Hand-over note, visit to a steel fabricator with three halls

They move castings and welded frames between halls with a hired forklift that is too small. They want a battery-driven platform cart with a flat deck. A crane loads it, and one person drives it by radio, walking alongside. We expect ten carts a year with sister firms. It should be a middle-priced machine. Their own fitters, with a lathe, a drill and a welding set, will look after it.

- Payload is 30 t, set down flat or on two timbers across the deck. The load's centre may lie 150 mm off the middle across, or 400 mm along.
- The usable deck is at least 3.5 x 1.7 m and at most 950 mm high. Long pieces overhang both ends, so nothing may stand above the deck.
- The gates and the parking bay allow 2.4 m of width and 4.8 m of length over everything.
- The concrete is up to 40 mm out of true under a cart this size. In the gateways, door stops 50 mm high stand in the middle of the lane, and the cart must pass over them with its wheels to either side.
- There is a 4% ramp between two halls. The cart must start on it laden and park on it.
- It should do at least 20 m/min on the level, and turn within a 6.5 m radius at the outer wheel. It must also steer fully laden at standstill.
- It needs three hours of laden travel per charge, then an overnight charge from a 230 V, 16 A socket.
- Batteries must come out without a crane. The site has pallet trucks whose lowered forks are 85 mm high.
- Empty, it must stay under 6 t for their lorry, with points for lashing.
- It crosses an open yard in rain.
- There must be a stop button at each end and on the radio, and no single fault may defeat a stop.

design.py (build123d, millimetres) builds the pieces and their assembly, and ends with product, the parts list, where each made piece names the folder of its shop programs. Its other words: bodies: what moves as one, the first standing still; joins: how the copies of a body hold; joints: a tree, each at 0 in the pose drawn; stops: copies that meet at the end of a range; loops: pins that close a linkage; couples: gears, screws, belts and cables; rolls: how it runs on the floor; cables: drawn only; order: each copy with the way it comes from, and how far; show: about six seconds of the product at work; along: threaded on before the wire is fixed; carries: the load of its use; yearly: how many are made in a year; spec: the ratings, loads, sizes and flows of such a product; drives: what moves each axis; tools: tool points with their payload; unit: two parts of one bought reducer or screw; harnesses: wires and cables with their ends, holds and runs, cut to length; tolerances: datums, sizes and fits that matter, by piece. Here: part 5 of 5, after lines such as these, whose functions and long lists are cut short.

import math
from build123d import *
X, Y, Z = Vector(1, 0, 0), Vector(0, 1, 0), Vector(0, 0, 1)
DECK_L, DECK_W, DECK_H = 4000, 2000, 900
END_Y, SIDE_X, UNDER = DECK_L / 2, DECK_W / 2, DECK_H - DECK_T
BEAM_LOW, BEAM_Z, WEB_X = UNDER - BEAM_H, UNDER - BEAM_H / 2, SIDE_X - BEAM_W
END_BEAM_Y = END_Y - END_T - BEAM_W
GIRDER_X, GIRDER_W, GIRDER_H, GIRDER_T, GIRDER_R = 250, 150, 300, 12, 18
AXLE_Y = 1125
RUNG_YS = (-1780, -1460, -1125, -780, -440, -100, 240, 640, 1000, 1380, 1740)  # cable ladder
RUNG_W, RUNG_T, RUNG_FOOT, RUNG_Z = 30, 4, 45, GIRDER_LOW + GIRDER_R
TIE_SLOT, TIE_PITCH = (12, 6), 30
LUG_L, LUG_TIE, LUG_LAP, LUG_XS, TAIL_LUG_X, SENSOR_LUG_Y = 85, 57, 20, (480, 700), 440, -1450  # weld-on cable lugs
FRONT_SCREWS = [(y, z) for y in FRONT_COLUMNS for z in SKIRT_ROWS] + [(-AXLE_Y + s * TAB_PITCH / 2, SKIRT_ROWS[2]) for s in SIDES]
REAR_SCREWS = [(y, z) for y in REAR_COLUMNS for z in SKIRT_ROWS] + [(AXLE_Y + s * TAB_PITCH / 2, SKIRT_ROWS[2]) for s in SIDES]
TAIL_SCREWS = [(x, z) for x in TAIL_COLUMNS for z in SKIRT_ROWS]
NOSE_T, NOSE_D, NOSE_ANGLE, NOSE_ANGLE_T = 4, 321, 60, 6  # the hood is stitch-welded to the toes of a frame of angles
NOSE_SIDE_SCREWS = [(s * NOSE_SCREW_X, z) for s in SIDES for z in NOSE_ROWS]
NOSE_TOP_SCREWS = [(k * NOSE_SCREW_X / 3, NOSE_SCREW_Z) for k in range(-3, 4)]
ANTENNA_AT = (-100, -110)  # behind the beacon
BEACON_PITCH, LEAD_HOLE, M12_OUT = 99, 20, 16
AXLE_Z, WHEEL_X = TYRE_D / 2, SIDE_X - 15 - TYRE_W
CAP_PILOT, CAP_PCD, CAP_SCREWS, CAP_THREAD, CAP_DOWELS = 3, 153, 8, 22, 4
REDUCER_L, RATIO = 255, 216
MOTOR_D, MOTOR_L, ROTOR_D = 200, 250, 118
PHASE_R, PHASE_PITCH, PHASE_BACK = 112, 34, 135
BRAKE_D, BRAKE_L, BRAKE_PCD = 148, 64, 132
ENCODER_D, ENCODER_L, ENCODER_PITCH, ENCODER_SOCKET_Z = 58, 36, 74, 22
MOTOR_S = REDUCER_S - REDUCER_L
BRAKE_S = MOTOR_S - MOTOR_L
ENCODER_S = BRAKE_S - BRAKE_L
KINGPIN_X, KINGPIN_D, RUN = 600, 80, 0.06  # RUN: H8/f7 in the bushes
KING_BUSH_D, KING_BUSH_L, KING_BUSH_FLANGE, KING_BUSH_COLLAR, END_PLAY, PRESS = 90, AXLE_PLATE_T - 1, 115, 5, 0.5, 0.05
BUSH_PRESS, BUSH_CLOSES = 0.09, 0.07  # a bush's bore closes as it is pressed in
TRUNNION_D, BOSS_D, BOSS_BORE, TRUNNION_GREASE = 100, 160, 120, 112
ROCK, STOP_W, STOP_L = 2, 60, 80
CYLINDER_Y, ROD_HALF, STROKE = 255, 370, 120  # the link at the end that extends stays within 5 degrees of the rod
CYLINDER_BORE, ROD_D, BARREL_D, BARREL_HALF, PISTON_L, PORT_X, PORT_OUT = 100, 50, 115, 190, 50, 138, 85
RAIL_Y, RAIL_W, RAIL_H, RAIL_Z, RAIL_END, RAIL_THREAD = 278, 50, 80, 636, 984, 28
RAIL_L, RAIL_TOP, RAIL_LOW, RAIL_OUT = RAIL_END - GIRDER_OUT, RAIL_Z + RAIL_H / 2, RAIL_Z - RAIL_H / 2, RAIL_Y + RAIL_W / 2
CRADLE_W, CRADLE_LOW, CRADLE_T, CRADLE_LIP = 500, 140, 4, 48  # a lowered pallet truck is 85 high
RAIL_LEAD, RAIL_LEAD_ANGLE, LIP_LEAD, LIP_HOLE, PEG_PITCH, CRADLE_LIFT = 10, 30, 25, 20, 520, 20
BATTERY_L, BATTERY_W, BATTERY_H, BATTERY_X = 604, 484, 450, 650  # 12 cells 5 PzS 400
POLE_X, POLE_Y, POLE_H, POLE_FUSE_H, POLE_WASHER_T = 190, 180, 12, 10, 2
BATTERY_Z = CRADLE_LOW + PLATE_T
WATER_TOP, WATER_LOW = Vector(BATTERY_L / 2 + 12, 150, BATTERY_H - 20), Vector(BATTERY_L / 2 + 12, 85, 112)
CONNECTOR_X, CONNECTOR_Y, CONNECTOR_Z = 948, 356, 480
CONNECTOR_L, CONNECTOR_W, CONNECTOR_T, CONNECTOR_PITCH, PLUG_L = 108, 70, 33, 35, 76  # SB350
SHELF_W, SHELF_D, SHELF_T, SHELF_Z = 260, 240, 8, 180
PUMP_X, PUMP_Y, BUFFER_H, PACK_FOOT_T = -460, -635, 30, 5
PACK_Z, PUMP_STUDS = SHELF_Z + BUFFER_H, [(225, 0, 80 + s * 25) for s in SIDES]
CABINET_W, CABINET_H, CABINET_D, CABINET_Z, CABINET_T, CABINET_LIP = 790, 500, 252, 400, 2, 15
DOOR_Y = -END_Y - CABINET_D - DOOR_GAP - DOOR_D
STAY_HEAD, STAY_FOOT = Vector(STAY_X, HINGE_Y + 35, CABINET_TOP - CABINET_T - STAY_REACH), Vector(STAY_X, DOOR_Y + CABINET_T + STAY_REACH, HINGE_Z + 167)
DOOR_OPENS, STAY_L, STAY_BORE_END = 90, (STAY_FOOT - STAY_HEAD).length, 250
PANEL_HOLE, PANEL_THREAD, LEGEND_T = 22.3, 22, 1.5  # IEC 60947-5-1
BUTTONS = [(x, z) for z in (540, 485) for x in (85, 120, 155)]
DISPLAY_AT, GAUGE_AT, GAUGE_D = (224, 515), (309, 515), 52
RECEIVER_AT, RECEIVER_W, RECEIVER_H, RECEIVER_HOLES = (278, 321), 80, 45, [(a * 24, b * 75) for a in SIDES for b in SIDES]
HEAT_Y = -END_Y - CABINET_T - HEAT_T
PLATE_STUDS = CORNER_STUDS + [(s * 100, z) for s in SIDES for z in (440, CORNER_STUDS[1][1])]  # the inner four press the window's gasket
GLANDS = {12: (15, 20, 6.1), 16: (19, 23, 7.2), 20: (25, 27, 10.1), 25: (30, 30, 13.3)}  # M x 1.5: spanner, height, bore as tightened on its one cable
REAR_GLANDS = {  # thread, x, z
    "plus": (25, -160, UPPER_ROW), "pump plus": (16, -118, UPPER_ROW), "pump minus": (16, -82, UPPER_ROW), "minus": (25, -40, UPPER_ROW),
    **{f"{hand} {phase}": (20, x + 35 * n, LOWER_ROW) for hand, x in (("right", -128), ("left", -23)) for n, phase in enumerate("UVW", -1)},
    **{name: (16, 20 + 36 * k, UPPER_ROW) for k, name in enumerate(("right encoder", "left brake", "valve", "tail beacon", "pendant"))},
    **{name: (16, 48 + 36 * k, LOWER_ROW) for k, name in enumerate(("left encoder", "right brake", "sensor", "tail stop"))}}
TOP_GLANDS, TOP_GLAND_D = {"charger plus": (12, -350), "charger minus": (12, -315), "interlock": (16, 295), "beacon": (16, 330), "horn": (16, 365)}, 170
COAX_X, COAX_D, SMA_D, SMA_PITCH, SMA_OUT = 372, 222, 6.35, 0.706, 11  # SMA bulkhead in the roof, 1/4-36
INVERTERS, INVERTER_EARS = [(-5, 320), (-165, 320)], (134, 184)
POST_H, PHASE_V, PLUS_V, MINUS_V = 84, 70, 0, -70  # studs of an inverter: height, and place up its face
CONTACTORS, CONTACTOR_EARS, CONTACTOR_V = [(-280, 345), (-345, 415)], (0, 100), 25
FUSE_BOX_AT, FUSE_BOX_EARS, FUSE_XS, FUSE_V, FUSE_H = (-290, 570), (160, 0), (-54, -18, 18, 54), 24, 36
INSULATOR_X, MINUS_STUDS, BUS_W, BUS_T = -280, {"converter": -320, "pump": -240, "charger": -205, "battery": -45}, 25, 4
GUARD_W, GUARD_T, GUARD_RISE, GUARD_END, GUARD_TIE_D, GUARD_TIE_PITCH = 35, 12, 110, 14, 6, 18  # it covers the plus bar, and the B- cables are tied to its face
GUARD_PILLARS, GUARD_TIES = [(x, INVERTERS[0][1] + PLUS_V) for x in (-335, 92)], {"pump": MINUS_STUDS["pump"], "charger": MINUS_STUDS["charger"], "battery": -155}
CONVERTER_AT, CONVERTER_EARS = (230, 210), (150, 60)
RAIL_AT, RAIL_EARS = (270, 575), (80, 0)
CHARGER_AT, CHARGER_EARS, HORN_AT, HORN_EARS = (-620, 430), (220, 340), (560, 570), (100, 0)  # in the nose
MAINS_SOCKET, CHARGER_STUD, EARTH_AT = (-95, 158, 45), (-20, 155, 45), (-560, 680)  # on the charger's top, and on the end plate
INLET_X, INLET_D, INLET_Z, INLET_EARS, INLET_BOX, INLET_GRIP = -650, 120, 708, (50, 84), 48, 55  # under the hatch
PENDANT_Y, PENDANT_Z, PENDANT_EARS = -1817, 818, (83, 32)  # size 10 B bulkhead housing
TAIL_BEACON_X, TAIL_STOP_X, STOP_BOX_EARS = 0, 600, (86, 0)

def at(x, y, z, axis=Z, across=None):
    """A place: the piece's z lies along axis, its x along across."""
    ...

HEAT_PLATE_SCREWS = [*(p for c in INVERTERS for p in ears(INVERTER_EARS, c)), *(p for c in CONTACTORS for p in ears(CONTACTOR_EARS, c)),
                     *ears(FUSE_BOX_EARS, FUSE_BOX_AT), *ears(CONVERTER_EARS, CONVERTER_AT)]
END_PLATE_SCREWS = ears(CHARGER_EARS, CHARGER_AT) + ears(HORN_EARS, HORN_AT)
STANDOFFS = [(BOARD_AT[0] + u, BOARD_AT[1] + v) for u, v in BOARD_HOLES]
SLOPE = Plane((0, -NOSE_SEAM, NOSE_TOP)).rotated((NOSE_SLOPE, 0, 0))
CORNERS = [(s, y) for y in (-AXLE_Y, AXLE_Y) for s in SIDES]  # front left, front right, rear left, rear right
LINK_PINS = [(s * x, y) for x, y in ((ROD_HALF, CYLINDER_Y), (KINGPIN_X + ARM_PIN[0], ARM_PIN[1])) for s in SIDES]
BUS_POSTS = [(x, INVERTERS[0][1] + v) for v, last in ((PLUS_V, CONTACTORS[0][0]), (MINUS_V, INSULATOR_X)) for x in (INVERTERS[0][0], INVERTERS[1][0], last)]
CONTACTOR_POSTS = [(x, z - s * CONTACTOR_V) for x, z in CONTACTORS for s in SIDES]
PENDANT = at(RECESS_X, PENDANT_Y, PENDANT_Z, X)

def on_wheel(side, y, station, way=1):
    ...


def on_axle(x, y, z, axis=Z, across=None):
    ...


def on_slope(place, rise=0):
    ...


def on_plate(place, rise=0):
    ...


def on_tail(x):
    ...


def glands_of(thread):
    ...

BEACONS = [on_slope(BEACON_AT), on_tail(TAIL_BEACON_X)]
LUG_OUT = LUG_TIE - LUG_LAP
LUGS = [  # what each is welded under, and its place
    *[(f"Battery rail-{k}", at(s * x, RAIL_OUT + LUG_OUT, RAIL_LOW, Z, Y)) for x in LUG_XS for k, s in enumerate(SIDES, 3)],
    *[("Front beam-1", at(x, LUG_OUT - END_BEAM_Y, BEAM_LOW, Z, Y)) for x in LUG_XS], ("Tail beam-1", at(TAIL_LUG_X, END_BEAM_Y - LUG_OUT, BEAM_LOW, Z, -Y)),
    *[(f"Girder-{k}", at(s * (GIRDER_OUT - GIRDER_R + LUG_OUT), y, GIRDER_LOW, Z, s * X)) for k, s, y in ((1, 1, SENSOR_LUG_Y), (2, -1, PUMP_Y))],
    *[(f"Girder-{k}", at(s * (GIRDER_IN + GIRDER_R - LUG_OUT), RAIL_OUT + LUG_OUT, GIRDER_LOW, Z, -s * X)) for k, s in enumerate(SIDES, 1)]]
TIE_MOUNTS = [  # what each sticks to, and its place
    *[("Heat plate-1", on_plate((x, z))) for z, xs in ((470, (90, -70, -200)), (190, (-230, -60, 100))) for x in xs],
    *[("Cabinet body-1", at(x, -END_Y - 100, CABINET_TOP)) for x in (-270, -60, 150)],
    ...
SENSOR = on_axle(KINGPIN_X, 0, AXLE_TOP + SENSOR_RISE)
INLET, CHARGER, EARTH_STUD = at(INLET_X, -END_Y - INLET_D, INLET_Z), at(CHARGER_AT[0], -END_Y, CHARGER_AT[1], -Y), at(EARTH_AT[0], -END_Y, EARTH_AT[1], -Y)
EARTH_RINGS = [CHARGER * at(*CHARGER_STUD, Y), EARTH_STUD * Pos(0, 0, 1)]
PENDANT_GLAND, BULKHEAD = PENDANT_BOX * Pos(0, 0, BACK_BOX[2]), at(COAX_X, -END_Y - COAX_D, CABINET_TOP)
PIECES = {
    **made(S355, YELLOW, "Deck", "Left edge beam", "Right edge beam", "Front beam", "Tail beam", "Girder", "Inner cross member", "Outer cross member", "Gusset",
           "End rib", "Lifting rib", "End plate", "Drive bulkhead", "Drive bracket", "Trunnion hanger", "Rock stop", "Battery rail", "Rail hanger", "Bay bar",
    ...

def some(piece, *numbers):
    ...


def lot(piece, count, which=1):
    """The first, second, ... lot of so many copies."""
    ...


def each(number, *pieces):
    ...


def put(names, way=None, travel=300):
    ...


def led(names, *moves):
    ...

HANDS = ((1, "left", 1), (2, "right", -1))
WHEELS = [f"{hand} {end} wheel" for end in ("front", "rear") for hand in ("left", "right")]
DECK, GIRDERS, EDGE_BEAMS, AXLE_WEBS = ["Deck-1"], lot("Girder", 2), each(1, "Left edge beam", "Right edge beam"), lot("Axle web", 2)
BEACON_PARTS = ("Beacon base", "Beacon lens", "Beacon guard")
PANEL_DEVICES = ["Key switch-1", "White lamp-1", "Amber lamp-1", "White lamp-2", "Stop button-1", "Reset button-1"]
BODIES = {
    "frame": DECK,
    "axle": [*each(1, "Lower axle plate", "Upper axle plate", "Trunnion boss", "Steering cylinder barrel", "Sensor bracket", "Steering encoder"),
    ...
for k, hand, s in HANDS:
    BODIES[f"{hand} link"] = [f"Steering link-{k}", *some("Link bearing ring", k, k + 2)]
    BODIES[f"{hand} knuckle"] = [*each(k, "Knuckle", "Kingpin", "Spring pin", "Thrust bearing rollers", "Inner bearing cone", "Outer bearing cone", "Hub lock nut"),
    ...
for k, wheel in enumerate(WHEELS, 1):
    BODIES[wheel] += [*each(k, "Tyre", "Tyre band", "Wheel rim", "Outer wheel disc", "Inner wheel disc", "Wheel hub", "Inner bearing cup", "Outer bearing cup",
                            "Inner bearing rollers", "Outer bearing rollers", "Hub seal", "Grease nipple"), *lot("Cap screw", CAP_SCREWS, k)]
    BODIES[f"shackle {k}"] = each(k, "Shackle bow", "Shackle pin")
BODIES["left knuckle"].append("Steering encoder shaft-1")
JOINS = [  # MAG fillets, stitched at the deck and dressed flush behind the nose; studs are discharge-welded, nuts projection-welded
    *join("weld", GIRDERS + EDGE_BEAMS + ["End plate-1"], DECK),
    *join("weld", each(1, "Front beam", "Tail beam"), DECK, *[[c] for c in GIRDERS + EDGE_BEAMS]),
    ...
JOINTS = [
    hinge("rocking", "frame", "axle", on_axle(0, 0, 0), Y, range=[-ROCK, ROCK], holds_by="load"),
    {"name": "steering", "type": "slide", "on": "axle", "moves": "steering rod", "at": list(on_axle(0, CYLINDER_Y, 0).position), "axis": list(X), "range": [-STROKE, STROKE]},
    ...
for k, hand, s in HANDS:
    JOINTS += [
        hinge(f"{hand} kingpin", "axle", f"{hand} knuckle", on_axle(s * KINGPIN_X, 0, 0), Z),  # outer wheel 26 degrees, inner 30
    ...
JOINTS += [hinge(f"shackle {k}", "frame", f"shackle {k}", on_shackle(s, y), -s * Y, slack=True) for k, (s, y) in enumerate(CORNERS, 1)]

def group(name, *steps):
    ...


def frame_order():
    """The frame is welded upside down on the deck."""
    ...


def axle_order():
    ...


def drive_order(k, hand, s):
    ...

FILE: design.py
def wheel_order(k, wheel, s):
    """Each cup is pressed in before its cone is laid in; here they come together"""
    steps = [group(wheel, put([f"Wheel hub-{k}"]), put([f"Outer wheel disc-{k}"], s * X), put([f"Wheel rim-{k}"], -s * X), put([f"Inner wheel disc-{k}"], -s * X),
                   put(each(k, "Tyre", "Tyre band"), s * X, 350), put(each(k, "Inner bearing cup", "Inner bearing rollers", "Inner bearing cone"), -s * X, 100), put([f"Hub seal-{k}"], -s * X, 50),
                   put(each(k, "Outer bearing cup", "Outer bearing rollers", "Outer bearing cone"), s * X, 150)),
             put([f"@{wheel}"], s * X), put([f"Tab washer-{k}"], s * X, 120), put([f"Hub lock nut-{k}"], s * X, 120)]
    if "rear" in wheel:
        steps += [put(lot("Drive dowel", CAP_DOWELS, k - 2), s * X, 120), put([f"Half shaft-{k - 2}"], s * X, 520)]
    else:
        steps += [put([f"Hub cap-{k}"], s * X, 120)]
    return steps + [put(lot("Cap screw", CAP_SCREWS, k) + [f"Grease nipple-{k}"], s * X, 120)]


def battery_order(k, hand, s):
    return [group(f"{hand} cradle", put([f"Cradle floor-{k}"]), put([f"Cradle side-{k}"], -Y, 50), put([f"Cradle side-{k + 2}"], Y, 50), put([f"Cradle end-{k}"], -s * X, 50),
                  put([f"Cradle end-{k + 2}"], s * X, 50), put([f"Bay bar-{k}"], s * X, 50),
                  put([*each(k, "Battery", "Watering hose", "Flow indicator"), *some("Water coupling", k, k + 2)], Z, 600),
                  put([f"Pole fuse-{k}"], Z, 120), put(lot("Pole nut", 2, k), Z, 120), put(lot("Pole boot", 2, k), Z, 120)),
            led([f"@{hand} cradle"], CRADLE_LIFT * Z, s * 700 * X), put(some("Bar bolt", k, k + 2), s * X, 100)]


def cabinet_order():
    behind, above = (sum(size == 16 for size, *_ in glands.values()) for glands in (REAR_GLANDS, TOP_GLANDS))
    return [group("minus bar", put(["Minus bus bar-1"]), put(lot("Bus stud", len(MINUS_STUDS)), Y, 30)),
            group("heat plate", put(["Heat plate-1"]), put(lot("Gland M16", behind) + lot("Gland M20", 6) + lot("Gland M25", 2) + ["Window gasket-1"], Y, 40),
                  put(lot("Inverter", 2) + lot("Contactor", 2) + each(1, "Fuse box", "Converter", "DIN rail") + lot("Tie mount", 6), -Y, 120),
                  put(lot("Unit screw", len(HEAT_PLATE_SCREWS)) + lot("Rail screw", 2) + lot("Standoff", len(STANDOFFS)) + lot("Guard pillar", 2) + ["Bus insulator-1"], -Y, 120),
                  put(each(1, "Safety relay", "Control board", "Plus bus bar"), -Y, 120), put(["@minus bar"], -Y, 60),
                  put(lot("Board screw", len(STANDOFFS)) + lot("Bus nut", len(BUS_POSTS)) + lot("Terminal nut", 14) + lot("Stud nut", len(MINUS_STUDS)), -Y, 120),
                  put(["Bus guard-1"], -Y, 60), put(lot("Guard washer", 2), -Y, 60), put(lot("Guard screw", 2), -Y, 60)),
            group("cabinet", put(["Cabinet body-1"]), *[put([f"Cabinet side-{k}"], s * X, 50) for k, _, s in HANDS], put(lot("Fixed hinge leaf", 2), -Z, 20),
                  put(some("Tie mount", 7, 8, 9, 10, 16) + ["Coax bulkhead-1"], Z, 20), led(["Tie mount-11"], 20 * Z, -200 * Y), led(["Tie mount-15"], -20 * X, -200 * Y),
                  led(["Bulkhead nut-1"], -20 * Z, -200 * Y)),
            group("door", put(["Cabinet door-1"]), put(lot("Door rail", 2), Y, 60), put(lot("Door stile", 2), Y, 60), put(["Stay lug-1"], Y, 60),
                  put(lot("Door hinge leaf", 2), -Z, 20), put(["Door gasket-1"], Y, 60), put(["Drawing pocket-1"], Y, 60),
                  put(each(1, "Stay tube", "Stay rod"), Y, 60), put(["Stay screw-2"], X, 800), put(["Stay block-1"], Y, 60), put(["Stay screw-1"], X, 800),
                  put(lot("Legend carrier", 6) + each(1, "Display", "Charge gauge"), -Y, 60), put(PANEL_DEVICES, -Y, 60),
                  *[put(each(k, "Latch housing", "Latch insert"), -Y, 60) for k in (1, 2)],
                  put(lot("Panel nut", 9) + each(1, "Gauge nut", "Radio receiver"), Y, 60), put(lot("Door screw", 6), -Y, 30),
                  put(lot("Latch cam", 2) + some("Tie mount", 12, 13, 14), Y, 60), put(lot("Cam screw", 2), Y, 30)),
            put(lot("Plate stud", len(PLATE_STUDS)), -Y, 40), put(["@cabinet"], -Y), put(lot("Cabinet bolt", 4), -Y), put(["@heat plate"], -Y), put(lot("Plate nut", len(PLATE_STUDS)), -Y),
            put(lot("Gland M16", behind + above)[behind:] + lot("Gland M12", 2), Z, 300),
            led(lot("Gland nut M16", above) + lot("Gland nut M12", 2), -20 * Z, -200 * Y),
            put(each(1, "Charger", "Horn"), -Y), put(lot("End plate screw", len(END_PLATE_SCREWS)), -Y),
            *[led([f"Earth {piece}-{k}"], 30 * way, -300 * Y) for k, way in ((1, Z), (2, -Y)) for piece in ("washer", "nut")],
            put(each(1, "Mains inlet", "Inlet cap"), Z), put(lot("Inlet screw", 4), Z),
            # the door is hung, stayed and wired while it lies open; here it comes shut
            led(["@door"], -15 * Z, -100 * Y), *[led([f"Hinge pin-{k}"], s * 70 * X, -30 * Z) for k, _, s in HANDS], put(lot("Block screw", 2), Z, 300)]


def fitting_order():
    """Plugs come with their sockets here; in the works the batteries are plugged in last of all"""
    return [*(step for k, _, s in HANDS for step in (put(each(k, "Battery connector", "Battery plug"), s * X, 100), put(lot("Connector screw", 2, k), s * X, 100))),
            *[led(names, -100 * X, -850 * Z) for names in (["Pendant back box-1"], lot("Back box screw", 2), ["Pendant gland-1"])],
            put(each(1, "Pendant socket", "Socket lever", "Bridging plug"), X, 150), {**put(lot("Socket screw", 4), X, 100), "aside": {"Bridging plug-1": [200, 0, 0]}},
            put(each(1, "Tail beacon base", "Tail beacon lens"), Y, 150), put(each(1, "Emergency stop box", "Emergency stop mushroom"), Y, 150),
            put(lot("Beacon screw", 2, 2) + lot("Box screw", 2), Y, 150)]


def cover_order():
    per_side = len(FRONT_SCREWS + REAR_SCREWS)
    steps = [group("nose", put(["Nose head-1"]), put(each(1, "Nose jamb", "Mirrored nose jamb"), -Z, 50), put(["Nose shell-1"], -Y, 50), put(["Nose top-1"], Z, 100),
                   led(lot("Weld nut M5", 2) + lot("Weld nut M8", 2) + ["Weld nut M6-1"], -30 * SLOPE.z_dir, 400 * Y), put(["Antenna-1"], SLOPE.z_dir, 120),
                   led(["Gland nut M16-4"], -30 * SLOPE.z_dir, 400 * Y), put(each(1, *BEACON_PARTS), SLOPE.z_dir, 50), put(["Charging hatch-1"], SLOPE.z_dir, 50),
                   put(lot("Beacon screw", 2) + lot("Blanking screw", 2) + ["Hatch knob-1"], SLOPE.z_dir, 120)),
             put(["@nose"], -Y, 400), put(lot("Nose screw", len(NOSE_SIDE_SCREWS + NOSE_TOP_SCREWS)), -Y, 150),
             put(["Tail skirt-1"], Y, 50), put(lot("Skirt screw", 2 * per_side + len(TAIL_SCREWS))[2 * per_side:], Y, 30)]
    for k, _, s in HANDS:
        steps += [put(each(k, "Front skirt", "Rear skirt", "Name plate", "Rating plate"), s * X, 100), put(lot("Skirt screw", per_side, k), s * X, 30),
                  put(some("Shackle bow", k, k + 2), s * X, 100), led(some("Shackle pin", k, k + 2), 80 * Y, s * 100 * X)]
    return steps


ORDER = [*frame_order(), *axle_order(), *(step for hand in HANDS for step in drive_order(*hand)),
         *(step for k, (wheel, (s, _)) in enumerate(zip(WHEELS, CORNERS), 1) for step in wheel_order(k, wheel, s)),
         group("power pack", put(["Power pack-1"]), put(lot("Rubber mount", 4), -Z, 60), put(lot("Mount screw", 4), Z), put(some("Terminal nut", 21, 22), X, 40),
               put(some("Terminal boot", 7, 8), X, 40)),
         led(["@power pack"], 30 * Z, -900 * X), put(lot("Mount nut", 4), -Z, 170),
         *fitting_order(), *cabinet_order(), *cover_order(), *(step for hand in HANDS for step in battery_order(*hand)),
         put(each(1, "Handset", "Handset sticks", "Handset strap"), Z, 100)]

# Wiring
# 48 V, two 24 V batteries in series, insulated from the frame, by 70 mm2 and 350 A plugs. Each has 300 A on its plus pole. Fuse box: 250 A to the main
#   contactor and both inverters; 63 A to the pump contactor and the power pack; 50 A from the charger; 10 A to the converter, which the key switches on.
# Each inverter drives its motor by 3 x 35 mm2, reads its encoder and winding sensor, and takes speed and enable from the control board.
# The wires' amps are those of laden travel on the level, steering. For a minute or two, a 3% ramp takes 200 A. Each inverter is set to draw 115 A at most,
#   which makes 287 A with pump and converter; so the laden cart slows to 20 m/min on 5%.
# 230 V, 10 A goes from the inlet under the hatch to the charger. Both stand on the frame, which is earthed; the nose carries no mains.
# VIN, 24 V 10 A from the converter, feeds the control board through 8 A. From it:
#   +24V_AUX, 2 A: safety relay, receiver, display, gauge, pendant, lamps, beacons, horn, and the 5 V of controller and steering encoder;
#   and by a fuse and a safety contact each, +24V_BRAKE, 5 A: both brakes; +24V_SAFE, 2 A: steering valve and inverters' enable; +24V_COIL, 2 A: both contactors.
# The stop circuit has two channels: relay, panel button, tail button (2), pendant socket (3), receiver (4), relay. A stop opens all three contacts.
#   The bridging plug links 2 to 3 and feeds the receiver. A pendant in its place puts its own stop button from 2 to 4, and leaves the receiver dead.
#   The reset runs through both contactors' mirror contacts, so a welded one bars it. The controller tries the brakes at each start.

BUS = ["+24V_AUX", "GND", "CANH", "CANL"]
SOCKETS = {  # J1, J2, ... of the control board, with their nets from pin 1 on
    "supply": ["VIN", "GND", "KEY_A", "KEY_B"],
    "relay": ["+24V_BRAKE", "+24V_SAFE", "+24V_COIL", "GND", "V_BRAKE", "V_SAFE", "V_COIL", "+24V_AUX", "STOP_A0", "STOP_B0", "STOP_A4", "STOP_B4", "REARM"],
    "left inverter": ["ENABLE", *BUS[1:]], "right inverter": ["ENABLE", *BUS[1:]],
    "panel": ["KEY_A", "KEY_B", "+24V_AUX", "READY", "+24V_AUX", "WARNING", "+24V_AUX", "GND", "STOP_A0", "STOP_A1", "STOP_B0", "STOP_B1", "STOP_A4", "REARM_1"],
    "receiver": ["+24V_RADIO", *BUS[1:], "STOP_A3", "STOP_A4", "STOP_B3", "STOP_B4"], "display": BUS, "gauge": BUS,
    "left brake": ["+24V_BRAKE", "BRAKE_L"], "right brake": ["+24V_BRAKE", "BRAKE_R"],
    "contactors": ["+24V_COIL", "MAIN", "+24V_COIL", "PUMP", "REARM_1", "REARM_2", "REARM_2", "REARM"], "valve": ["+24V_SAFE", "VALVE_A", "+24V_SAFE", "VALVE_B"],
    "sensor": ["+5V_SENSOR", "ANGLE", "GND"], "beacon": ["+24V_AUX", "BEACON_F"], "tail beacon": ["+24V_AUX", "BEACON_R"], "horn": ["+24V_AUX", "HORN"],
    "tail stop": ["STOP_A1", "STOP_A2", "STOP_B1", "STOP_B2"],
    "pendant": [*BUS, "+24V_RADIO", "STOP_A2", "STOP_B2", "STOP_A3", "STOP_B3", "STOP_A4", "STOP_B4"], "interlock": ["+24V_AUX", "UNPLUGGED"]}
CORES = ("brown", "blue", "white", "black", "grey", "pink", "violet", "orange", "red", "green", "yellow")
RUNG_TOP, STUD_Y, TRUNK_X, MOTOR_LANE, LUG_Y = RUNG_Z + RUNG_T, HEAT_Y - POST_H, 2.5 * TIE_PITCH, 3.5 * TIE_PITCH, RAIL_OUT + LUG_OUT
LANES = {name: (k - 4.5) * TIE_PITCH for k, name in enumerate(("plus", "right motor", "pump", "minus", "left motor"))}
SB350, BATTERY_AMPS, PUMP_AMPS = {"amps": 350, "mm2": 70, "keyed": "blue housings"}, 136, 52
CUT_LIST = {  # free lengths
    "Traction feed": {"fuse to contactor": 180},
    "Pump feed": {"fuse to contactor": 105},
    "Converter feed": {"fuse to mount 4": 415, "bar to mount 4": 155, "mount 6 to converter": 70},
    "Board supply": {"supply plug to converter": 135},
    "Safety relay": {"relay plug to relay": 120},
    "Contactor coils": {"mount 3 to main": 140, "mount 3 to pump": 135, "contactors plug to mount 1": 160, "mount 3 to main mirror": 125,
        "mount 3 to pump mirror": 130},
    "Left inverter bus": {"left inverter plug to left inverter": 290},
    "Right inverter bus": {"right inverter plug to right inverter": 400},
    "Left motor": {"rung 7 to rung 8": 450, "rung 9 to drop": 190, "drop to motor U": 160, "drop to motor V": 160, "drop to motor W": 170,
        "inverter U to left U gland": 190, "left U gland to rung 1": 250, "left V gland to rung 1": 245, "left W gland to rung 1": 245,
        "inverter W to left W gland": 190, "inverter V to left V gland": 190},
    "Left battery lead": {"plug to fork": 325, "fork to rear": 305, "fork to front": 385},
    "Right motor": {"rung 7 to rung 8": 415, "rung 9 to drop": 190, "drop to motor U": 160, "drop to motor V": 160, "drop to motor W": 170,
        "inverter U to right U gland": 190, "right U gland to rung 1": 255, "right V gland to rung 1": 245, "right W gland to rung 1": 245,
        "inverter W to right W gland": 195, "inverter V to right V gland": 190},
    "Right battery lead": {"plug to fork": 325, "fork to rear": 355, "fork to front": 385},
    "Battery": {"plus rung 6 to lug 11": 495, "lug 2 to lug 11": 335, "lug 10 to lug 11": 325, "lug 1 to lug 10": 335, "minus rung 6 to lug 10": 560,
        "left to lug 3": 385, "right to lug 4": 385, "fuse to plus gland": 215, "plus gland to plus rung 1": 225, "minus gland to minus rung 1": 225,
        "guard to minus gland": 375, "bar to guard": 235},
    "Chassis": {"rung 7 to rung 8": 420, "rung 11 to tail beacon": 260, "rung 11 to lug 7": 600, "lug 7 to tail stop": 205, "rung 1 to lug 8": 545,
        "lug 8 to sensor": 400, "rung 4 to lug 9": 555, "lug 9 to valve": 180, "rung 9 to left encoder": 330, "rung 9 to left brake": 300,
        "rung 9 to right encoder": 335, "rung 9 to right brake": 315, "left brake plug to left brake gland": 345, "left brake gland to rung 1": 230,
        "right brake gland to rung 1": 250, "valve gland to rung 1": 230, "sensor gland to rung 1": 255, "tail beacon gland to rung 1": 235,
        "tail stop gland to rung 1": 265, "left encoder gland to rung 1": 240, "right encoder gland to rung 1": 235,
        "right encoder plug to right encoder gland": 405, "left encoder plug to left encoder gland": 315, "tail stop plug to tail stop gland": 290,
        "tail beacon plug to tail beacon gland": 325, "sensor plug to sensor gland": 295, "valve plug to valve gland": 330,
        "right brake plug to right brake gland": 285},
    "Door": {"panel plug to root": 130, "receiver plug to root": 175, "display plug to root": 155, "gauge plug to root": 205, "root to mount 11": 275,
        "mount 12 to receiver": 150, "mount 13 to mount 14": 150, "mount 13 to display": 145, "mount 13 to gauge": 165, "mount 14 to key": 195,
        "mount 14 to ready": 175, "mount 14 to warning": 165, "mount 14 to power": 165, "mount 14 to stop": 145, "mount 14 to reset": 130,
        "mount 12 to aerial socket": 125, "mount 15 to root": 310, "bulkhead to mount 15": 235},
    "Charger": {"fuse to charger plus gland": 285, "charger plus gland to fork": 105, "fork to charger": 245, "charger minus gland to fork": 140,
        "guard to charger minus gland": 375, "bar to guard": 210},
    "Interlock": {"interlock gland to mount 9": 225, "mount 7 to interlock": 330, "interlock plug to interlock gland": 335},
    "Horn": {"horn gland to horn": 380, "horn plug to horn gland": 350},
    "Beacon": {"beacon gland to mount 10": 235, "mount 10 to beacon": 620, "beacon plug to beacon gland": 340},
    "Pump": {"fork to plus": 135, "fork to minus": 185, "rung 4 to fork": 455, "contactor to pump plus gland": 395, "pump plus gland to rung 1": 235,
        "pump minus gland to rung 1": 225, "guard to pump minus gland": 400, "bar to guard": 210},
    "Pendant": {"beam gland to pendant": 23.5, "pendant to insert": 120, "lug 6 to beam gland": 195, "pendant plug to pendant gland": 330,
        "pendant gland to lug 5": 425},
    "Left steering hose": {"valve to cylinder": 670},
    "Right steering hose": {"valve to cylinder": 365},
    "Left winding sensor": {"motor to encoder": 155},
    "Right winding sensor": {"motor to encoder": 155},
    "Mains": {"inlet to charger": 190},
    "Earth": {"charger to frame": 135},
    "Aerial": {"mount 16 to antenna": 580, "bulkhead to mount 16": 475},
}


def point(*place):
    return [round(c, 2) + 0 for c in (place if len(place) == 3 else place[0])]


def end(copy, by, place, out, **more):
    return {"on": copy, "by": by, "at": point(place), "out": point(out), **{word: point(v) if isinstance(v, Vector) else v for word, v in more.items()}}


def plug(name):
    return {"board": "Control board-1", "ref": f"J{list(SOCKETS).index(name) + 1}", "fitted_in_place": True, "keyed": "coding pins"}


def ring(copy, place, rise, out):
    return end(copy, "ring M8", on_plate(place, rise).position, out, row=-Y)


def fuse(k):
    return ring("Fuse box-1", (FUSE_BOX_AT[0] + FUSE_XS[k], FUSE_BOX_AT[1] - FUSE_V), FUSE_H, -Z)


def minus(name, out=-Z):
    """Each lug points away from the plus bar."""
    return ring("Minus bus bar-1", (MINUS_STUDS[name], BUS_POSTS[-1][1]), POST_H + BUS_T, out)


def guard(name, d):
    return {"guard": tie("Bus guard-1", on_plate((GUARD_TIES[name], BUS_POSTS[0][1]), GUARD_RISE + GUARD_T + d / 2 + 0.3).position, Z)}


def over_guard(name):
    """From a lug of the minus bar round to the guard's face."""
    return ["bar", 0, point(MINUS_STUDS[name], STUD_Y - 30, 190), point(MINUS_STUDS[name], STUD_Y - 55, 230), "guard"]


def through(*names):
    glands, holds = {**REAR_GLANDS, **TOP_GLANDS}, {}
    for name in names:
        size = glands[name][0]
        k = [n for n, (d, *_) in glands.items() if d == size].index(name)
        place = glands_of(size)[k] * Pos(0, 0, GLANDS[size][1] / 2)
        holds[f"{name} gland"] = {"by": f"Gland M{size}-{k + 1}", "at": point(place.position), "along": point(place.z_axis.direction)}
    return holds


def tie(copy, place, along):
    return {"tie": copy, "at": point(place), "along": point(along)}


def rungs(x, d, *numbers):
    return {f"rung {k}": tie(f"Cable rung-{k}", (x, RUNG_YS[k - 1], RUNG_TOP + d / 2 + 0.3), Y) for k in numbers}


def lugs(d, *numbers):
    return {f"lug {k}": tie(f"Cable lug-{k}", LUGS[k - 1][1].position - (RUNG_T + d / 2 + 0.3) * Z, X) for k in numbers}


def mounts(d, *numbers):
    return {f"mount {k}": tie(f"Tie mount-{k}", (TIE_MOUNTS[k - 1][1] * Pos(0, 0, 6.3 + d / 2)).position, TIE_MOUNTS[k - 1][1].x_axis.direction) for k in numbers}


def ladder(first, last):
    return [item for k in range(first, last) for item in (f"rung {k}", RUNG_YS[k] - RUNG_YS[k - 1])] + [f"rung {last}"]


def cable(name, mm2, d, amps, kind="cable", pins=None):
    cores = [[net, str(k + 1), str(pins[k] if pins else k + 1), CORES[k], amps] for k, net in enumerate(SOCKETS[name])]
    return {"kind": f"{len(cores)}x{mm2} {kind}", "d": d, "from": f"{name} plug", "to": name, "cores": cores}


def plugs(*names):
    return {f"{name} plug": plug(name) for name in names}


def singles(name, size, amps, *shares):
    """Single wires from a plug of the board to the ends that share its pins, each given with its number of pins."""
    pins = [f"{to}.{k + 1}" for to, count in shares for k in range(count)]
    return [[net, f"{name} plug.{k + 1}", pin, f"{size} mm2 {'blue' if net == 'GND' else 'red' if net[0] in '+V' else 'violet'}", amps.get(net, 0.1)]
            for k, (net, pin) in enumerate(zip(SOCKETS[name], pins))]


def harness(name, after, ends, holds, runs, **conductors):
    """A length of 0 in a run stands for that of the cut list."""
    for run in (run["via"] if isinstance(run, dict) else run for run in runs):
        for k in (k for k, item in enumerate(run) if item == 0):
            run[k] = CUT_LIST.get(name, {}).get(f"{run[k - 1]} to {next(item for item in run[k:] if isinstance(item, str))}", 0)
    return {"name": name, "after": after, "ends": ends, "holds": holds, "runs": runs, **conductors}


def motor_harness(k, hand, s):
    name, (x, z) = f"{hand} motor", INVERTERS[k - 1]
    stud_x, phases = s * (WHEEL_X + MOTOR_S - PHASE_BACK), list(zip("UVW", (-1, 0, 1)))
    ends = {**{f"inverter {p}": ring(f"Inverter-{k}", (x + n * PHASE_PITCH, z + PHASE_V), POST_H, Z) for p, n in phases},
            **{f"motor {p}": end(f"Motor stator-{k}", "ring M8", (stud_x, AXLE_Y + n * PHASE_PITCH, AXLE_Z + PHASE_R), -s * X, row=Z) for p, n in phases}}
    holds = {**through(*[f"{hand} {p}" for p, _ in phases]), **rungs(LANES[name], 21, *range(1, 8)), **rungs(s * MOTOR_LANE, 21, 8, 9),
             "drop": {"at": point(s * MOTOR_LANE, AXLE_Y - 15, 490), "along": point(-Z)}}
    crossing = [point(50, 440, 665)] if s > 0 else []
    runs = [[*ladder(1, 7), 0, *crossing, *ladder(8, 9), 0, "drop"],
            *[[f"inverter {p}", 0, f"{hand} {p} gland", 0, "rung 1"] for p, n in phases], *[["drop", 0, f"motor {p}"] for p, n in phases]]
    return harness(name.capitalize(), "Plate nut-1", ends, holds, runs,
                   wires=[[f"{p}{k}", f"inverter {p}.1", f"motor {p}.1", f"35 mm2 {colour}", 85] for p, colour in zip("UVW", ("brown", "black", "grey"))])


def winding_lead(k, hand, s):
    socket = on_wheel(s, AXLE_Y, ENCODER_S, -1) * at(0, 0, ENCODER_SOCKET_Z, X + Y, Z)
    out, motor = socket.z_axis.direction, on_wheel(s, AXLE_Y, BRAKE_S + 12).position
    ends = {"motor": end(f"Motor stator-{k}", "lead", motor + (MOTOR_D / 2 - 8) * out, out), "encoder": end(f"Encoder body-{k}", "M8 3", socket.position + (ENCODER_D / 2 + 10) * out, out)}
    return harness(f"{hand.capitalize()} winding sensor", f"Encoder screw-{2 * k}", ends, {}, [["motor", 0, point(motor + (MOTOR_D / 2 + 25) * out - s * 50 * X), "encoder"]],
                   cables=[{"kind": "2x0.25 cable", "d": 4, "from": "motor", "to": "encoder", "cores": [[f"ENC{k}_T+", "1", "1", "brown", 0.01], [f"ENC{k}_T-", "2", "3", "blue", 0.01]]}])


def battery_lead(k, hand, s):
    x, pole_x, pole_z = s * (CONNECTOR_X + CONNECTOR_T / 2), s * (BATTERY_X + POLE_X), BATTERY_Z + BATTERY_H + POLE_H
    ends = {"plug": end(f"Battery connector-{k}", "heavy-duty 2", (x, CONNECTOR_Y, CONNECTOR_Z + CONNECTOR_L / 2 + PLUG_L), Z, drawn=f"Battery plug-{k}", row=Y, **SB350),
            "rear": end(f"Battery-{k}", "ring M10", (pole_x, POLE_Y, pole_z), -Y, row=Z), "front": end(f"Battery-{k}", "ring M10", (pole_x, -POLE_Y, pole_z), Y, row=Z)}
    nets, poles = (("MID", "B-"), ("rear", "front")) if s > 0 else (("B+", "MID"), ("front", "rear"))  # the right battery stands turned round
    ends[poles[0]]["by"] = "ring M12"  # over the fuse's sleeve
    return harness(f"{hand.capitalize()} battery lead", f"Bar bolt-{k}", ends, {"fork": {"at": point(s * 810, 190, 695), "along": point(-Y)}},
                   [["plug", 0, point(s * 890, 355, 695), "fork"], ["fork", 0, point(s * 830, 95, 645), "rear"], ["fork", 0, "front"]],
                   wires=[[nets[0], "plug.1", f"{poles[0]}.1", "70 mm2 red", BATTERY_AMPS], [nets[1], "plug.2", f"{poles[1]}.1", "70 mm2 black", BATTERY_AMPS]])


def battery_harness():
    ends = {"fuse": ring("Fuse box-1", (FUSE_BOX_AT[0] + FUSE_XS[1], FUSE_BOX_AT[1] + FUSE_V), FUSE_H, X), "bar": {**minus("battery", -(X + Z).normalized()), "mm2": 70}}  # tube lug 70-8, 55 long
    holds = lugs(27, 1, 2, 3, 4, 10, 11) | guard("battery", 13.5)
    runs = [["bar", 0, point(-105, STUD_Y - 10, 200), point(GUARD_TIES["battery"], STUD_Y - 35, 245), "guard"]]
    for (k, hand, s), pole, inside, way in zip(HANDS, ("minus", "plus"), ("guard", "fuse"), (point(-100, STUD_Y - 50, 500), point(-200, HEAT_Y - 62, 570))):
        ends[hand] = end(f"Battery plug-{k}", "heavy-duty 2", (s * (CONNECTOR_X + CONNECTOR_T / 2), CONNECTOR_Y, CONNECTOR_Z - CONNECTOR_L / 2), -Z, drawn=f"Battery connector-{k}", row=Y, **SB350)
        holds |= {f"{pole} {name}": hold for name, hold in rungs(LANES[pole], 13.5, *range(1, 7)).items()} | through(pole)
        runs += [[hand, 0, point(s * 900, LUG_Y, 410), f"lug {k + 2}", LUG_XS[1] - LUG_XS[0], f"lug {k}", 0, f"lug {k + 9}"],
                 [inside, 0, way, f"{pole} gland", 0, *[f"{pole} {item}" if isinstance(item, str) else item for item in ladder(1, 6)], 0,
                  point(LANES[pole] + 40, 220, 570), f"lug {k + 9}"]]
    return harness("Battery", "Plate nut-1", ends, holds, [*runs, ["lug 10", 0, "lug 11"]],
                   wires=[["B+", "right.1", "fuse.1", "70 mm2 red", BATTERY_AMPS], ["MID", "right.2", "left.1", "70 mm2 blue", BATTERY_AMPS], ["B-", "left.2", "bar.1", "70 mm2 black", BATTERY_AMPS]])


def chassis_harness():
    """Eight cables leave the cabinet by a gland each, and run aft as one bundle."""
    boarded = ("left brake", "right brake", "valve", "sensor", "tail beacon", "tail stop")
    ends = {**plugs(*boarded),
            "valve": end("Power pack-1", "Deutsch 4", (PUMP_X, PUMP_Y, SHELF_Z + BUFFER_H + 250), Z, row=Y),
            "sensor": end("Steering encoder-1", "M12 4", (SENSOR * Pos(0, -28, 24)).position, -Y),
            "tail beacon": end("Tail beacon base-1", "M12 3", on_tail(TAIL_BEACON_X).position - M12_OUT * Y, -Y),
            "tail stop": end("Emergency stop box-1", "M12 4", on_tail(TAIL_STOP_X).position - M12_OUT * Y, -Y, exit=-Z)}
    holds = {**rungs(TRUNK_X, 24, 1, 2, 3, 4), **rungs(TRUNK_X, 21, 5, 6, 7), **rungs(TIE_PITCH / 2, 21, 8, 9), **rungs(TIE_PITCH / 2, 14, 10, 11), **lugs(7, 7, 8, 9)}
    runs = [{"via": [*ladder(1, 7), 0, *ladder(8, 11)], "cover": "ties"}, ["rung 11", 0, "tail beacon"],
            ["rung 11", 0, point(130, 1930, 640), point(GIRDER_X, 1955, 670), "lug 7", 0, "tail stop"],
            ["rung 1", 0, point(110, SENSOR_LUG_Y - 70, 575), "lug 8", 0, point(KINGPIN_X - 70, -AXLE_Y - 180, 535), "sensor"],
            ["rung 4", 0, point(40, PUMP_Y - 20, 570), point(-120, PUMP_Y - 10, 555), "lug 9", 0, "valve"]]
    cables = [cable("valve", 0.75, 7, 1.2), cable("sensor", 0.5, 7, 0.05, "screened flex cable", (1, 4, 3)), cable("tail beacon", 0.75, 7, 0.2, pins=(1, 3)), cable("tail stop", 0.75, 7, 0.1)]
    for k, hand, s in HANDS:
        encoder, brake, socket = f"{hand} encoder", f"{hand} brake", on_plate((INVERTERS[k - 1][0] + 52, INVERTERS[k - 1][1] + 35), POST_H)
        ends |= {f"{encoder} plug": end(f"Inverter-{k}", "M12 8", socket.position, -Y, fitted_in_place=True, keyed="labelled left and right"),
                 encoder: end(f"Encoder body-{k}", "M12 8", (s * (WHEEL_X + ENCODER_S - ENCODER_SOCKET_Z), AXLE_Y, AXLE_Z + ENCODER_D / 2 + 10), Z, keyed="labelled left and right"),
                 brake: end(f"Brake body-{k}", "Deutsch 2", (s * (WHEEL_X + ENCODER_S + 16), AXLE_Y, AXLE_Z + BRAKE_D / 2 + 16), Z, row=Y, keyed="labelled left and right")}
        runs += [["rung 9", 0, encoder], ["rung 9", 0, brake]]
        cables += [cable(brake, 1, 7, 1.7), {"kind": "6x0.34 screened cable", "d": 7, "from": f"{encoder} plug", "to": encoder,
                                             "cores": [[f"ENC{k}_{net}", str(n + 1), str(n + 1), CORES[n], 0.05] for n, net in enumerate(("12V", "A", "0V", "B", "T+", "T-"))]}]
    for name in (*boarded, "left encoder", "right encoder"):
        holds |= through(name)
        runs.append([f"{name} plug", 0, point(REAR_GLANDS[name][1], HEAT_Y - 110, REAR_GLANDS[name][2] - 40), f"{name} gland", 0, "rung 1"])
    return harness("Chassis", "Plate nut-1", ends, holds, runs, cables=cables)


def door_harness():
    back, (x, z), inner = DOOR_Y + 42 - LEGEND_T, RECEIVER_AT, DOOR_Y + CABINET_T
    devices = list(zip(("key", "ready", "warning", "power", "stop", "reset"), PANEL_DEVICES, BUTTONS))
    ends = {**plugs("panel", "receiver", "display", "gauge"), **{name: end(copy, "ferrule", (u, back, v), Y, row=X, pitch=4) for name, copy, (u, v) in devices},
            "receiver": end("Radio receiver-1", "M12 8", (x - RECEIVER_W / 2, inner + 30, z + 65), -X, exit=-Z),
            "bulkhead": end("Coax bulkhead-1", "SMA", BULKHEAD.position - SMA_OUT * Z, -Z),
            "aerial socket": end("Radio receiver-1", "SMA", (x + RECEIVER_W / 2, inner + 30, z + 45), X, exit=-Z),
            "display": end("Display-1", "M12 5", (DISPLAY_AT[0], DOOR_Y + 20, DISPLAY_AT[1]), Y, exit=-Z),
            "gauge": end("Charge gauge-1", "Micro-Fit 2x2", (GAUGE_AT[0], DOOR_Y + 40, GAUGE_AT[1]), Y, row=X)}
    holds = {"root": {"at": point(170, HEAT_Y - 110, 265), "along": point(-X)}, **mounts(14, 11, 12), **mounts(12, 13), **mounts(8, 14), **mounts(3, 15)}
    runs = [*[[f"{name} plug", 0, "root"] for name in ("panel", "receiver", "display", "gauge")],
            {"via": ["root", 0, point(30, HEAT_Y - 130, 220), "mount 11", 330, "mount 12"], "cover": "grey spiral"}, ["mount 12", 0, "receiver"],
            ["mount 12", 120, "mount 13", 0, "mount 14"], ["mount 13", 0, "display"], ["mount 13", 0, "gauge"],
            ["bulkhead", 0, "mount 15", 0, "root"], ["mount 12", 0, "aerial socket"],
            *[["mount 14", 0, point(u, back + 35, v - 25), name] for name, _, (u, v) in devices]]
    return harness("Door", "Block screw-1", ends, holds, runs, wires=singles("panel", 0.5, {}, *[(name, 4 if name == "stop" else 2) for name, *_ in devices]),
                   cables=[cable("receiver", 0.25, 6, 0.2, "screened flex cable"), cable("display", 0.25, 5, 0.1, "screened flex cable", (2, 3, 4, 5)),
                           cable("gauge", 0.25, 5, 0.1, "screened flex cable"), {"kind": "coax", "d": 2.8, "from": "bulkhead", "to": "aerial socket"}])


def cabinet_harnesses():
    (main_x, main_z), (pump_x, pump_z), built = *CONTACTORS, "Board screw-1"
    relay = {str(k + 1): point(RAIL_AT[0] + 7 * (k % 3 - 1), HEAT_Y - 38 - 11 * (k // 3), RAIL_AT[1] - 49.5) for k in range(len(SOCKETS["relay"]))}
    return [
        harness("Traction feed", "@minus bar", {"fuse": fuse(3), "contactor": ring("Contactor-1", CONTACTOR_POSTS[1], POST_H, Z)}, {}, [["fuse", 0, "contactor"]],
                wires=[["TRACTION", "fuse.1", "contactor.1", "70 mm2 red", 110]]),
        harness("Pump feed", "@minus bar", {"fuse": fuse(0), "contactor": ring("Contactor-2", CONTACTOR_POSTS[3], POST_H, Z)}, {}, [["fuse", 0, "contactor"]],
                wires=[["PUMP_FEED", "fuse.1", "contactor.1", "16 mm2 red", PUMP_AMPS]]),
        harness("Converter feed", built, {"fuse": fuse(1), "bar": minus("converter"),
                                          "converter": end("Converter-1", "ferrule", (CONVERTER_AT[0] - 66, HEAT_Y - 20, CONVERTER_AT[1]), -X, row=Z, pitch=8)}, mounts(6, 4, 5, 6),
                [["fuse", 0, point(-308, HEAT_Y - 12, 410), point(-312, HEAT_Y - 12, 250), "mount 4", 170, "mount 5", 160, "mount 6", 0, "converter"], ["bar", 0, "mount 4"]],
                wires=[["CONTROL", "fuse.1", "converter.1", "1.5 mm2 red", 5], ["B-", "bar.1", "converter.2", "1.5 mm2 black", 5]]),
        harness("Board supply", built, {**plugs("supply"), "converter": end("Converter-1", "ferrule", (CONVERTER_AT[0] + 45, HEAT_Y - 24, CONVERTER_AT[1] + 38), Z, row=X, pitch=8)}, {},
                [["supply plug", 0, point(315, HEAT_Y - 62, 310), "converter"]], wires=singles("supply", 1.5, {"VIN": 6.6, "GND": 6.6}, ("converter", 4))),
        harness("Safety relay", built, {**plugs("relay"), "relay": end("Safety relay-1", "ferrule", relay["8"], -Z, pins=relay)}, {}, [["relay plug", 0, "relay"]],
                wires=singles("relay", 1, {side + rail: amps for rail, amps in (("BRAKE", 3.4), ("SAFE", 1.2), ("COIL", 1)) for side in ("V_", "+24V_")}, ("relay", len(relay)))),
        harness("Contactor coils", built, {**plugs("contactors"), "main": end("Contactor-1", "spade 6.3", (main_x, HEAT_Y - 28, main_z + 23), Z, row=Y, pitch=12),
                                           "pump": end("Contactor-2", "spade 6.3", (pump_x + 23, HEAT_Y - 28, pump_z), X, row=Y, pitch=12),
                                           "main mirror": end("Contactor-1", "spade 2.8", (main_x + 14, HEAT_Y - 54, main_z + 40), Z, row=X, pitch=8),
                                           "pump mirror": end("Contactor-2", "spade 2.8", (pump_x + 25, HEAT_Y - 54, pump_z + 28), X, row=Z, pitch=8)}, mounts(8, 1, 2, 3),
                [["contactors plug", 0, point(135, HEAT_Y - 60, 435), "mount 1", 160, "mount 2", 130, "mount 3", 0, "main"],
                 *[["mount 3", 0, name] for name in ("pump", "main mirror", "pump mirror")]],
                wires=singles("contactors", 0.75, dict.fromkeys(SOCKETS["contactors"], 0.5), ("main", 2), ("pump", 2), ("main mirror", 2), ("pump mirror", 2))),
        *[harness(f"{hand.capitalize()} inverter bus", built, {**plugs(name), name: end(f"Inverter-{k}", "M12 5", on_plate((x + 52, z - 35), POST_H).position, -Y)}, {},
                  [[f"{name} plug", 0, point(x + 110, STUD_Y - 100, z - 20 * k), name]], cables=[cable(name, 0.25, 5, 0.05, "screened cable", (2, 3, 4, 5))])
          for (k, hand, _), (x, z) in zip(HANDS, INVERTERS) for name in [f"{hand} inverter"]]]


def nose_harnesses():
    top, gland_y = CHARGER_AT[1] + 155, -END_Y - TOP_GLAND_D

    def lead(name, after, far_end, amps, holds, *way):
        x = TOP_GLANDS[name][1]
        return harness(name.capitalize(), after, {**plugs(name), name: far_end}, through(name) | holds,
                       [[f"{name} plug", 0, point(x, gland_y + 25, 500), f"{name} gland", *way, name]], cables=[cable(name, 0.75, 7, amps, pins=(1, 3) if name == "beacon" else None)])

    return [
        harness("Charger", "End plate screw-1", {"fuse": fuse(2), "bar": minus("charger"), "charger": end("Charger-1", "lead", (CHARGER_AT[0] + 70, -END_Y - 65, top), Z)},
                {**through("charger plus", "charger minus"), **guard("charger", 6.1), "fork": {"at": point(-410, gland_y + 15, 730), "along": point(-X)}},
                [["fuse", 0, point(-285, STUD_Y - 10, 495), "charger plus gland", 0, "fork", 0, "charger"],
                 [*over_guard("charger"), 0, point(-255, gland_y, 490), "charger minus gland", 0, "fork"]],
                wires=[["CHARGE", "charger.1", "fuse.1", "10 mm2 red", 40], ["B-", "charger.2", "bar.1", "10 mm2 black", 40]]),
        harness("Mains", "Inlet screw-1", {"inlet": end("Mains inlet-1", "lead", (INLET * Pos(-INLET_GRIP, 0, INLET_BOX / 2)).position, -X),
                                          "charger": end("Charger-1", "C19", (CHARGER * Pos(*MAINS_SOCKET)).position, Z, row=X)}, {},
                [["inlet", 0, point(-755, -END_Y - 75, 730), "charger"]],
                cables=[{"kind": "3x1.5 cable", "d": 8, "from": "inlet", "to": "charger",
                         "cores": [["L", "1", "1", "brown", 10], ["N", "2", "2", "blue", 10], ["PE", "3", "3", "green-yellow"]]}]),
        harness("Earth", "End plate screw-1", {"charger": end("Charger-1", "ring M6", EARTH_RINGS[0].position, X, row=Z),
                                               "frame": end("Earth stud-1", "ring M6", EARTH_RINGS[1].position, -X, row=-Y)}, {},
                [["charger", 0, "frame"]], wires=[["PE", "charger.1", "frame.1", "4 mm2 green-yellow"]]),
        lead("interlock", "End plate screw-1", end("Charger-1", "lead", (CHARGER_AT[0] + 95, -END_Y - 30, top), Z), 0.05, mounts(7, 7, 8, 9),
             0, point(255, gland_y + 35, 720), "mount 9", 210, "mount 8", 210, "mount 7", 0, point(-450, -END_Y - 45, 675)),
        lead("horn", "End plate screw-1", end("Horn-1", "lead", (HORN_AT[0], -END_Y - 14, HORN_AT[1] + 30), Z), 0.25, {}, 0, point(450, gland_y + 70, 740)),
        # beacon and aerial have service loops on the cabinet's roof: they are plugged while the nose stands 400 forward
        lead("beacon", "End plate screw-1", end("Beacon base-1", "M12 3", BEACONS[0].position - M12_OUT * SLOPE.z_dir, -SLOPE.z_dir, exit=X), 0.2, mounts(7, 10),
             0, point(285, gland_y - 30, 722), "mount 10", 0, point(-20, gland_y - 10, 662), point(60, gland_y + 35, 685), point(170, gland_y - 10, 725)),
        harness("Aerial", "End plate screw-1", {"bulkhead": end("Coax bulkhead-1", "SMA", BULKHEAD.position + SMA_OUT * Z, Z),
                                                "antenna": end("Antenna-1", "lead", on_slope(ANTENNA_AT, -12).position, -SLOPE.z_dir)}, mounts(3, 16),
                [["bulkhead", 0, point(300, gland_y - 72, 710), point(150, gland_y - 72, 675), "mount 16", 0, point(-290, gland_y - 20, 665), point(-200, gland_y + 25, 685), "antenna"]],
                cables=[{"kind": "coax", "d": 2.8, "from": "antenna", "to": "bulkhead"}])]


def pendant_harness():
    """The jacket ends in the back box; the cores are long enough to draw the socket's insert out."""
    lead = cable("pendant", 0.25, 7, 0.2, "screened cable")
    ends = {**plugs("pendant"), "pendant": {"by": "strip", "at": point((PENDANT_GLAND * Pos(0, 0, -12)).position), "along": point(X)},
            "insert": end("Pendant socket-1", "lead", PENDANT.position, -X)}
    holds = through("pendant") | lugs(7, 5, 6) | {"beam gland": {"by": "Pendant gland-1", "at": point((PENDANT_GLAND * Pos(0, 0, GLANDS[16][1] / 2)).position), "along": point(X)}}
    return harness("Pendant", "Plate nut-1", ends, holds,
                   [["pendant plug", 0, point(190, HEAT_Y - 110, 540), "pendant gland", 0, point(GIRDER_X, -END_BEAM_Y - 22, 650), "lug 5", LUG_XS[1] - LUG_XS[0], "lug 6", 0, "beam gland", 0, "pendant"],
                    ["pendant", 0, point(WEB_X - 25, PENDANT_Y + 36, PENDANT_Z), "insert"]],
                   cables=[lead], wires=[[net, f"pendant.{pin}", f"insert.{pin}", f"0.25 mm2 {colour}", amps] for net, _, pin, colour, amps in lead["cores"]])


HARNESSES = [
    *cabinet_harnesses(), *[make(*hand) for hand in HANDS for make in (motor_harness, winding_lead, battery_lead)], battery_harness(), chassis_harness(), door_harness(), *nose_harnesses(),
    harness("Pump", "Plate nut-1",
            {"contactor": ring("Contactor-2", CONTACTOR_POSTS[2], POST_H, X), "bar": minus("pump"),
             **{name: end("Power pack-1", "ring M8", (PUMP_X + x, PUMP_Y + y, PACK_Z + z), Y, row=X) for name, (x, y, z) in zip(("plus", "minus"), PUMP_STUDS)}},
            {**through("pump plus", "pump minus"), **guard("pump", 7.3), **rungs(LANES["pump"], 15, 1, 2, 3, 4), "fork": {"at": point(-200, PUMP_Y + 100, 390), "along": point(-Z)}},
            [["contactor", 0, point(-285, STUD_Y - 35, 415), point(-190, STUD_Y - 35, 520), "pump plus gland", 0, *ladder(1, 4), 0, point(-115, PUMP_Y + 60, 580), "fork", 0, "plus"],
             [*over_guard("pump"), 0, point(-170, STUD_Y - 45, 480), "pump minus gland", 0, "rung 1"], ["fork", 0, "minus"]],
            wires=[["PUMP_MOTOR", "contactor.1", "plus.1", "16 mm2 red", PUMP_AMPS], ["B-", "bar.1", "minus.1", "16 mm2 black", PUMP_AMPS]]),
    pendant_harness(),
    *[harness(f"{hand.capitalize()} steering hose", "Mount nut-1",
              {"valve": end("Power pack-1", "fitting", (PUMP_X + 50, PUMP_Y + s * 20, PACK_Z + 170), X),
               "cylinder": end("Steering cylinder barrel-1", "fitting", on_axle(s * PORT_X, CYLINDER_Y + PORT_OUT, 0).position, Y)}, {}, [["valve", 0, "cylinder"]],
              cables=[{"kind": "hydraulic hose 13x6", "d": 13, "from": "valve", "to": "cylinder"}]) for _, hand, s in HANDS],
]

LANYARD = [((CONNECTOR_X + CONNECTOR_T, CONNECTOR_Y - 25, CONNECTOR_Z - 15), (1, -1, -0.3)),  # a cord that keeps the left-hand watering hose in its bay
           ((RAIL_END + 6, CRADLE_W / 2 - 20, 425), (0, -1, -0.4)), ((BATTERY_X + WATER_TOP.X + 4, 115, 395), (-0.3, -1, -0.2))]

product = {
    "name": "Heavy electric platform transport vehicle, 30 t",
    "yearly": 10,
    "pieces": PIECES,
    "bodies": BODIES,
    "joins": JOINS,
    "joints": JOINTS,
    "loops": [{"between": [f"{hand} link", f"{hand} knuckle"], "at": list(on_axle(*LINK_PINS[k + 1], 0).position), "axis": list(Z)} for k, hand, _ in HANDS]
    + [{"between": ["stay rod", "door"], "at": list(STAY_FOOT), "axis": list(X)}],
    "stops": [stop for k, hand, s in HANDS for stop in (
        {"joint": "rocking", "at": -s * ROCK, "between": ["Upper axle plate-1", f"Rock stop-{k}"]},
        {"joint": "steering", "at": s * STROKE, "between": each(1, "Steering cylinder rod", "Steering cylinder barrel")})]
    + [{"joint": "door", "at": DOOR_OPENS, "between": each(1, "Stay rod", "Stay tube")}],
    "couples": [{"follows": f"{hand} rotor", "drive": f"{hand} rear wheel", "ratio": RATIO, "between": each(k, "Reducer input", "Reducer output"), "unit": True} for k, hand, _ in HANDS],
    "drives": [
        *[{"joint": f"{hand} rear wheel", "by": each(k, "Motor stator", "Motor rotor"), "rated": 4270, "peak": 5500, "speed": 85, "brake": True} for k, hand, _ in HANDS],
        {"joint": "steering", "by": each(1, "Steering cylinder barrel", "Steering cylinder rod"), "rated": 61800, "peak": 73600, "speed": 22}],
    "rolls": {"along": [0, -1, 0], "wheels": [[wheel, f"Tyre-{k}"] for k, wheel in enumerate(WHEELS, 1)]},
    "tools": [{"on": "Deck-1", "at": [0, 0, DECK_H], "payload_kg": 30000}],
    "carries": [{"on": DECK, "newtons": 294300}],
    "tolerances": {**{name: {"features": [{"at": [(seat + BUSH_PRESS) / 2, 0, -20], "size": "js6"}]} for name, seat in (("Kingpin bush", KING_BUSH_D), ("Trunnion bush", BOSS_BORE))},
                   "together": [["Half shaft", "Wheel hub"], ["Arm flange", "Knuckle"]]},
    "cables": [{"d": 4, "finish": "black cord", "through": [["frame", point(place), point(way)] for place, way in LANYARD]}],
    "order": ORDER,
    "harnesses": HARNESSES,
    "show": [{"move": {"roll": 600}, "seconds": 2}, {"move": {"steering": STROKE}, "seconds": 1.2}, {"move": {"steering": -STROKE}, "seconds": 1.6},
             {"move": {"steering": 0}, "seconds": 1}, {"move": {"roll": 0}, "seconds": 2}],
    "spec": {"grams": 5000000, "size": [DECK_L + NOSE_D, DECK_W, None], "volts": 48, "watts": 4500, "run_hours": 3},
}
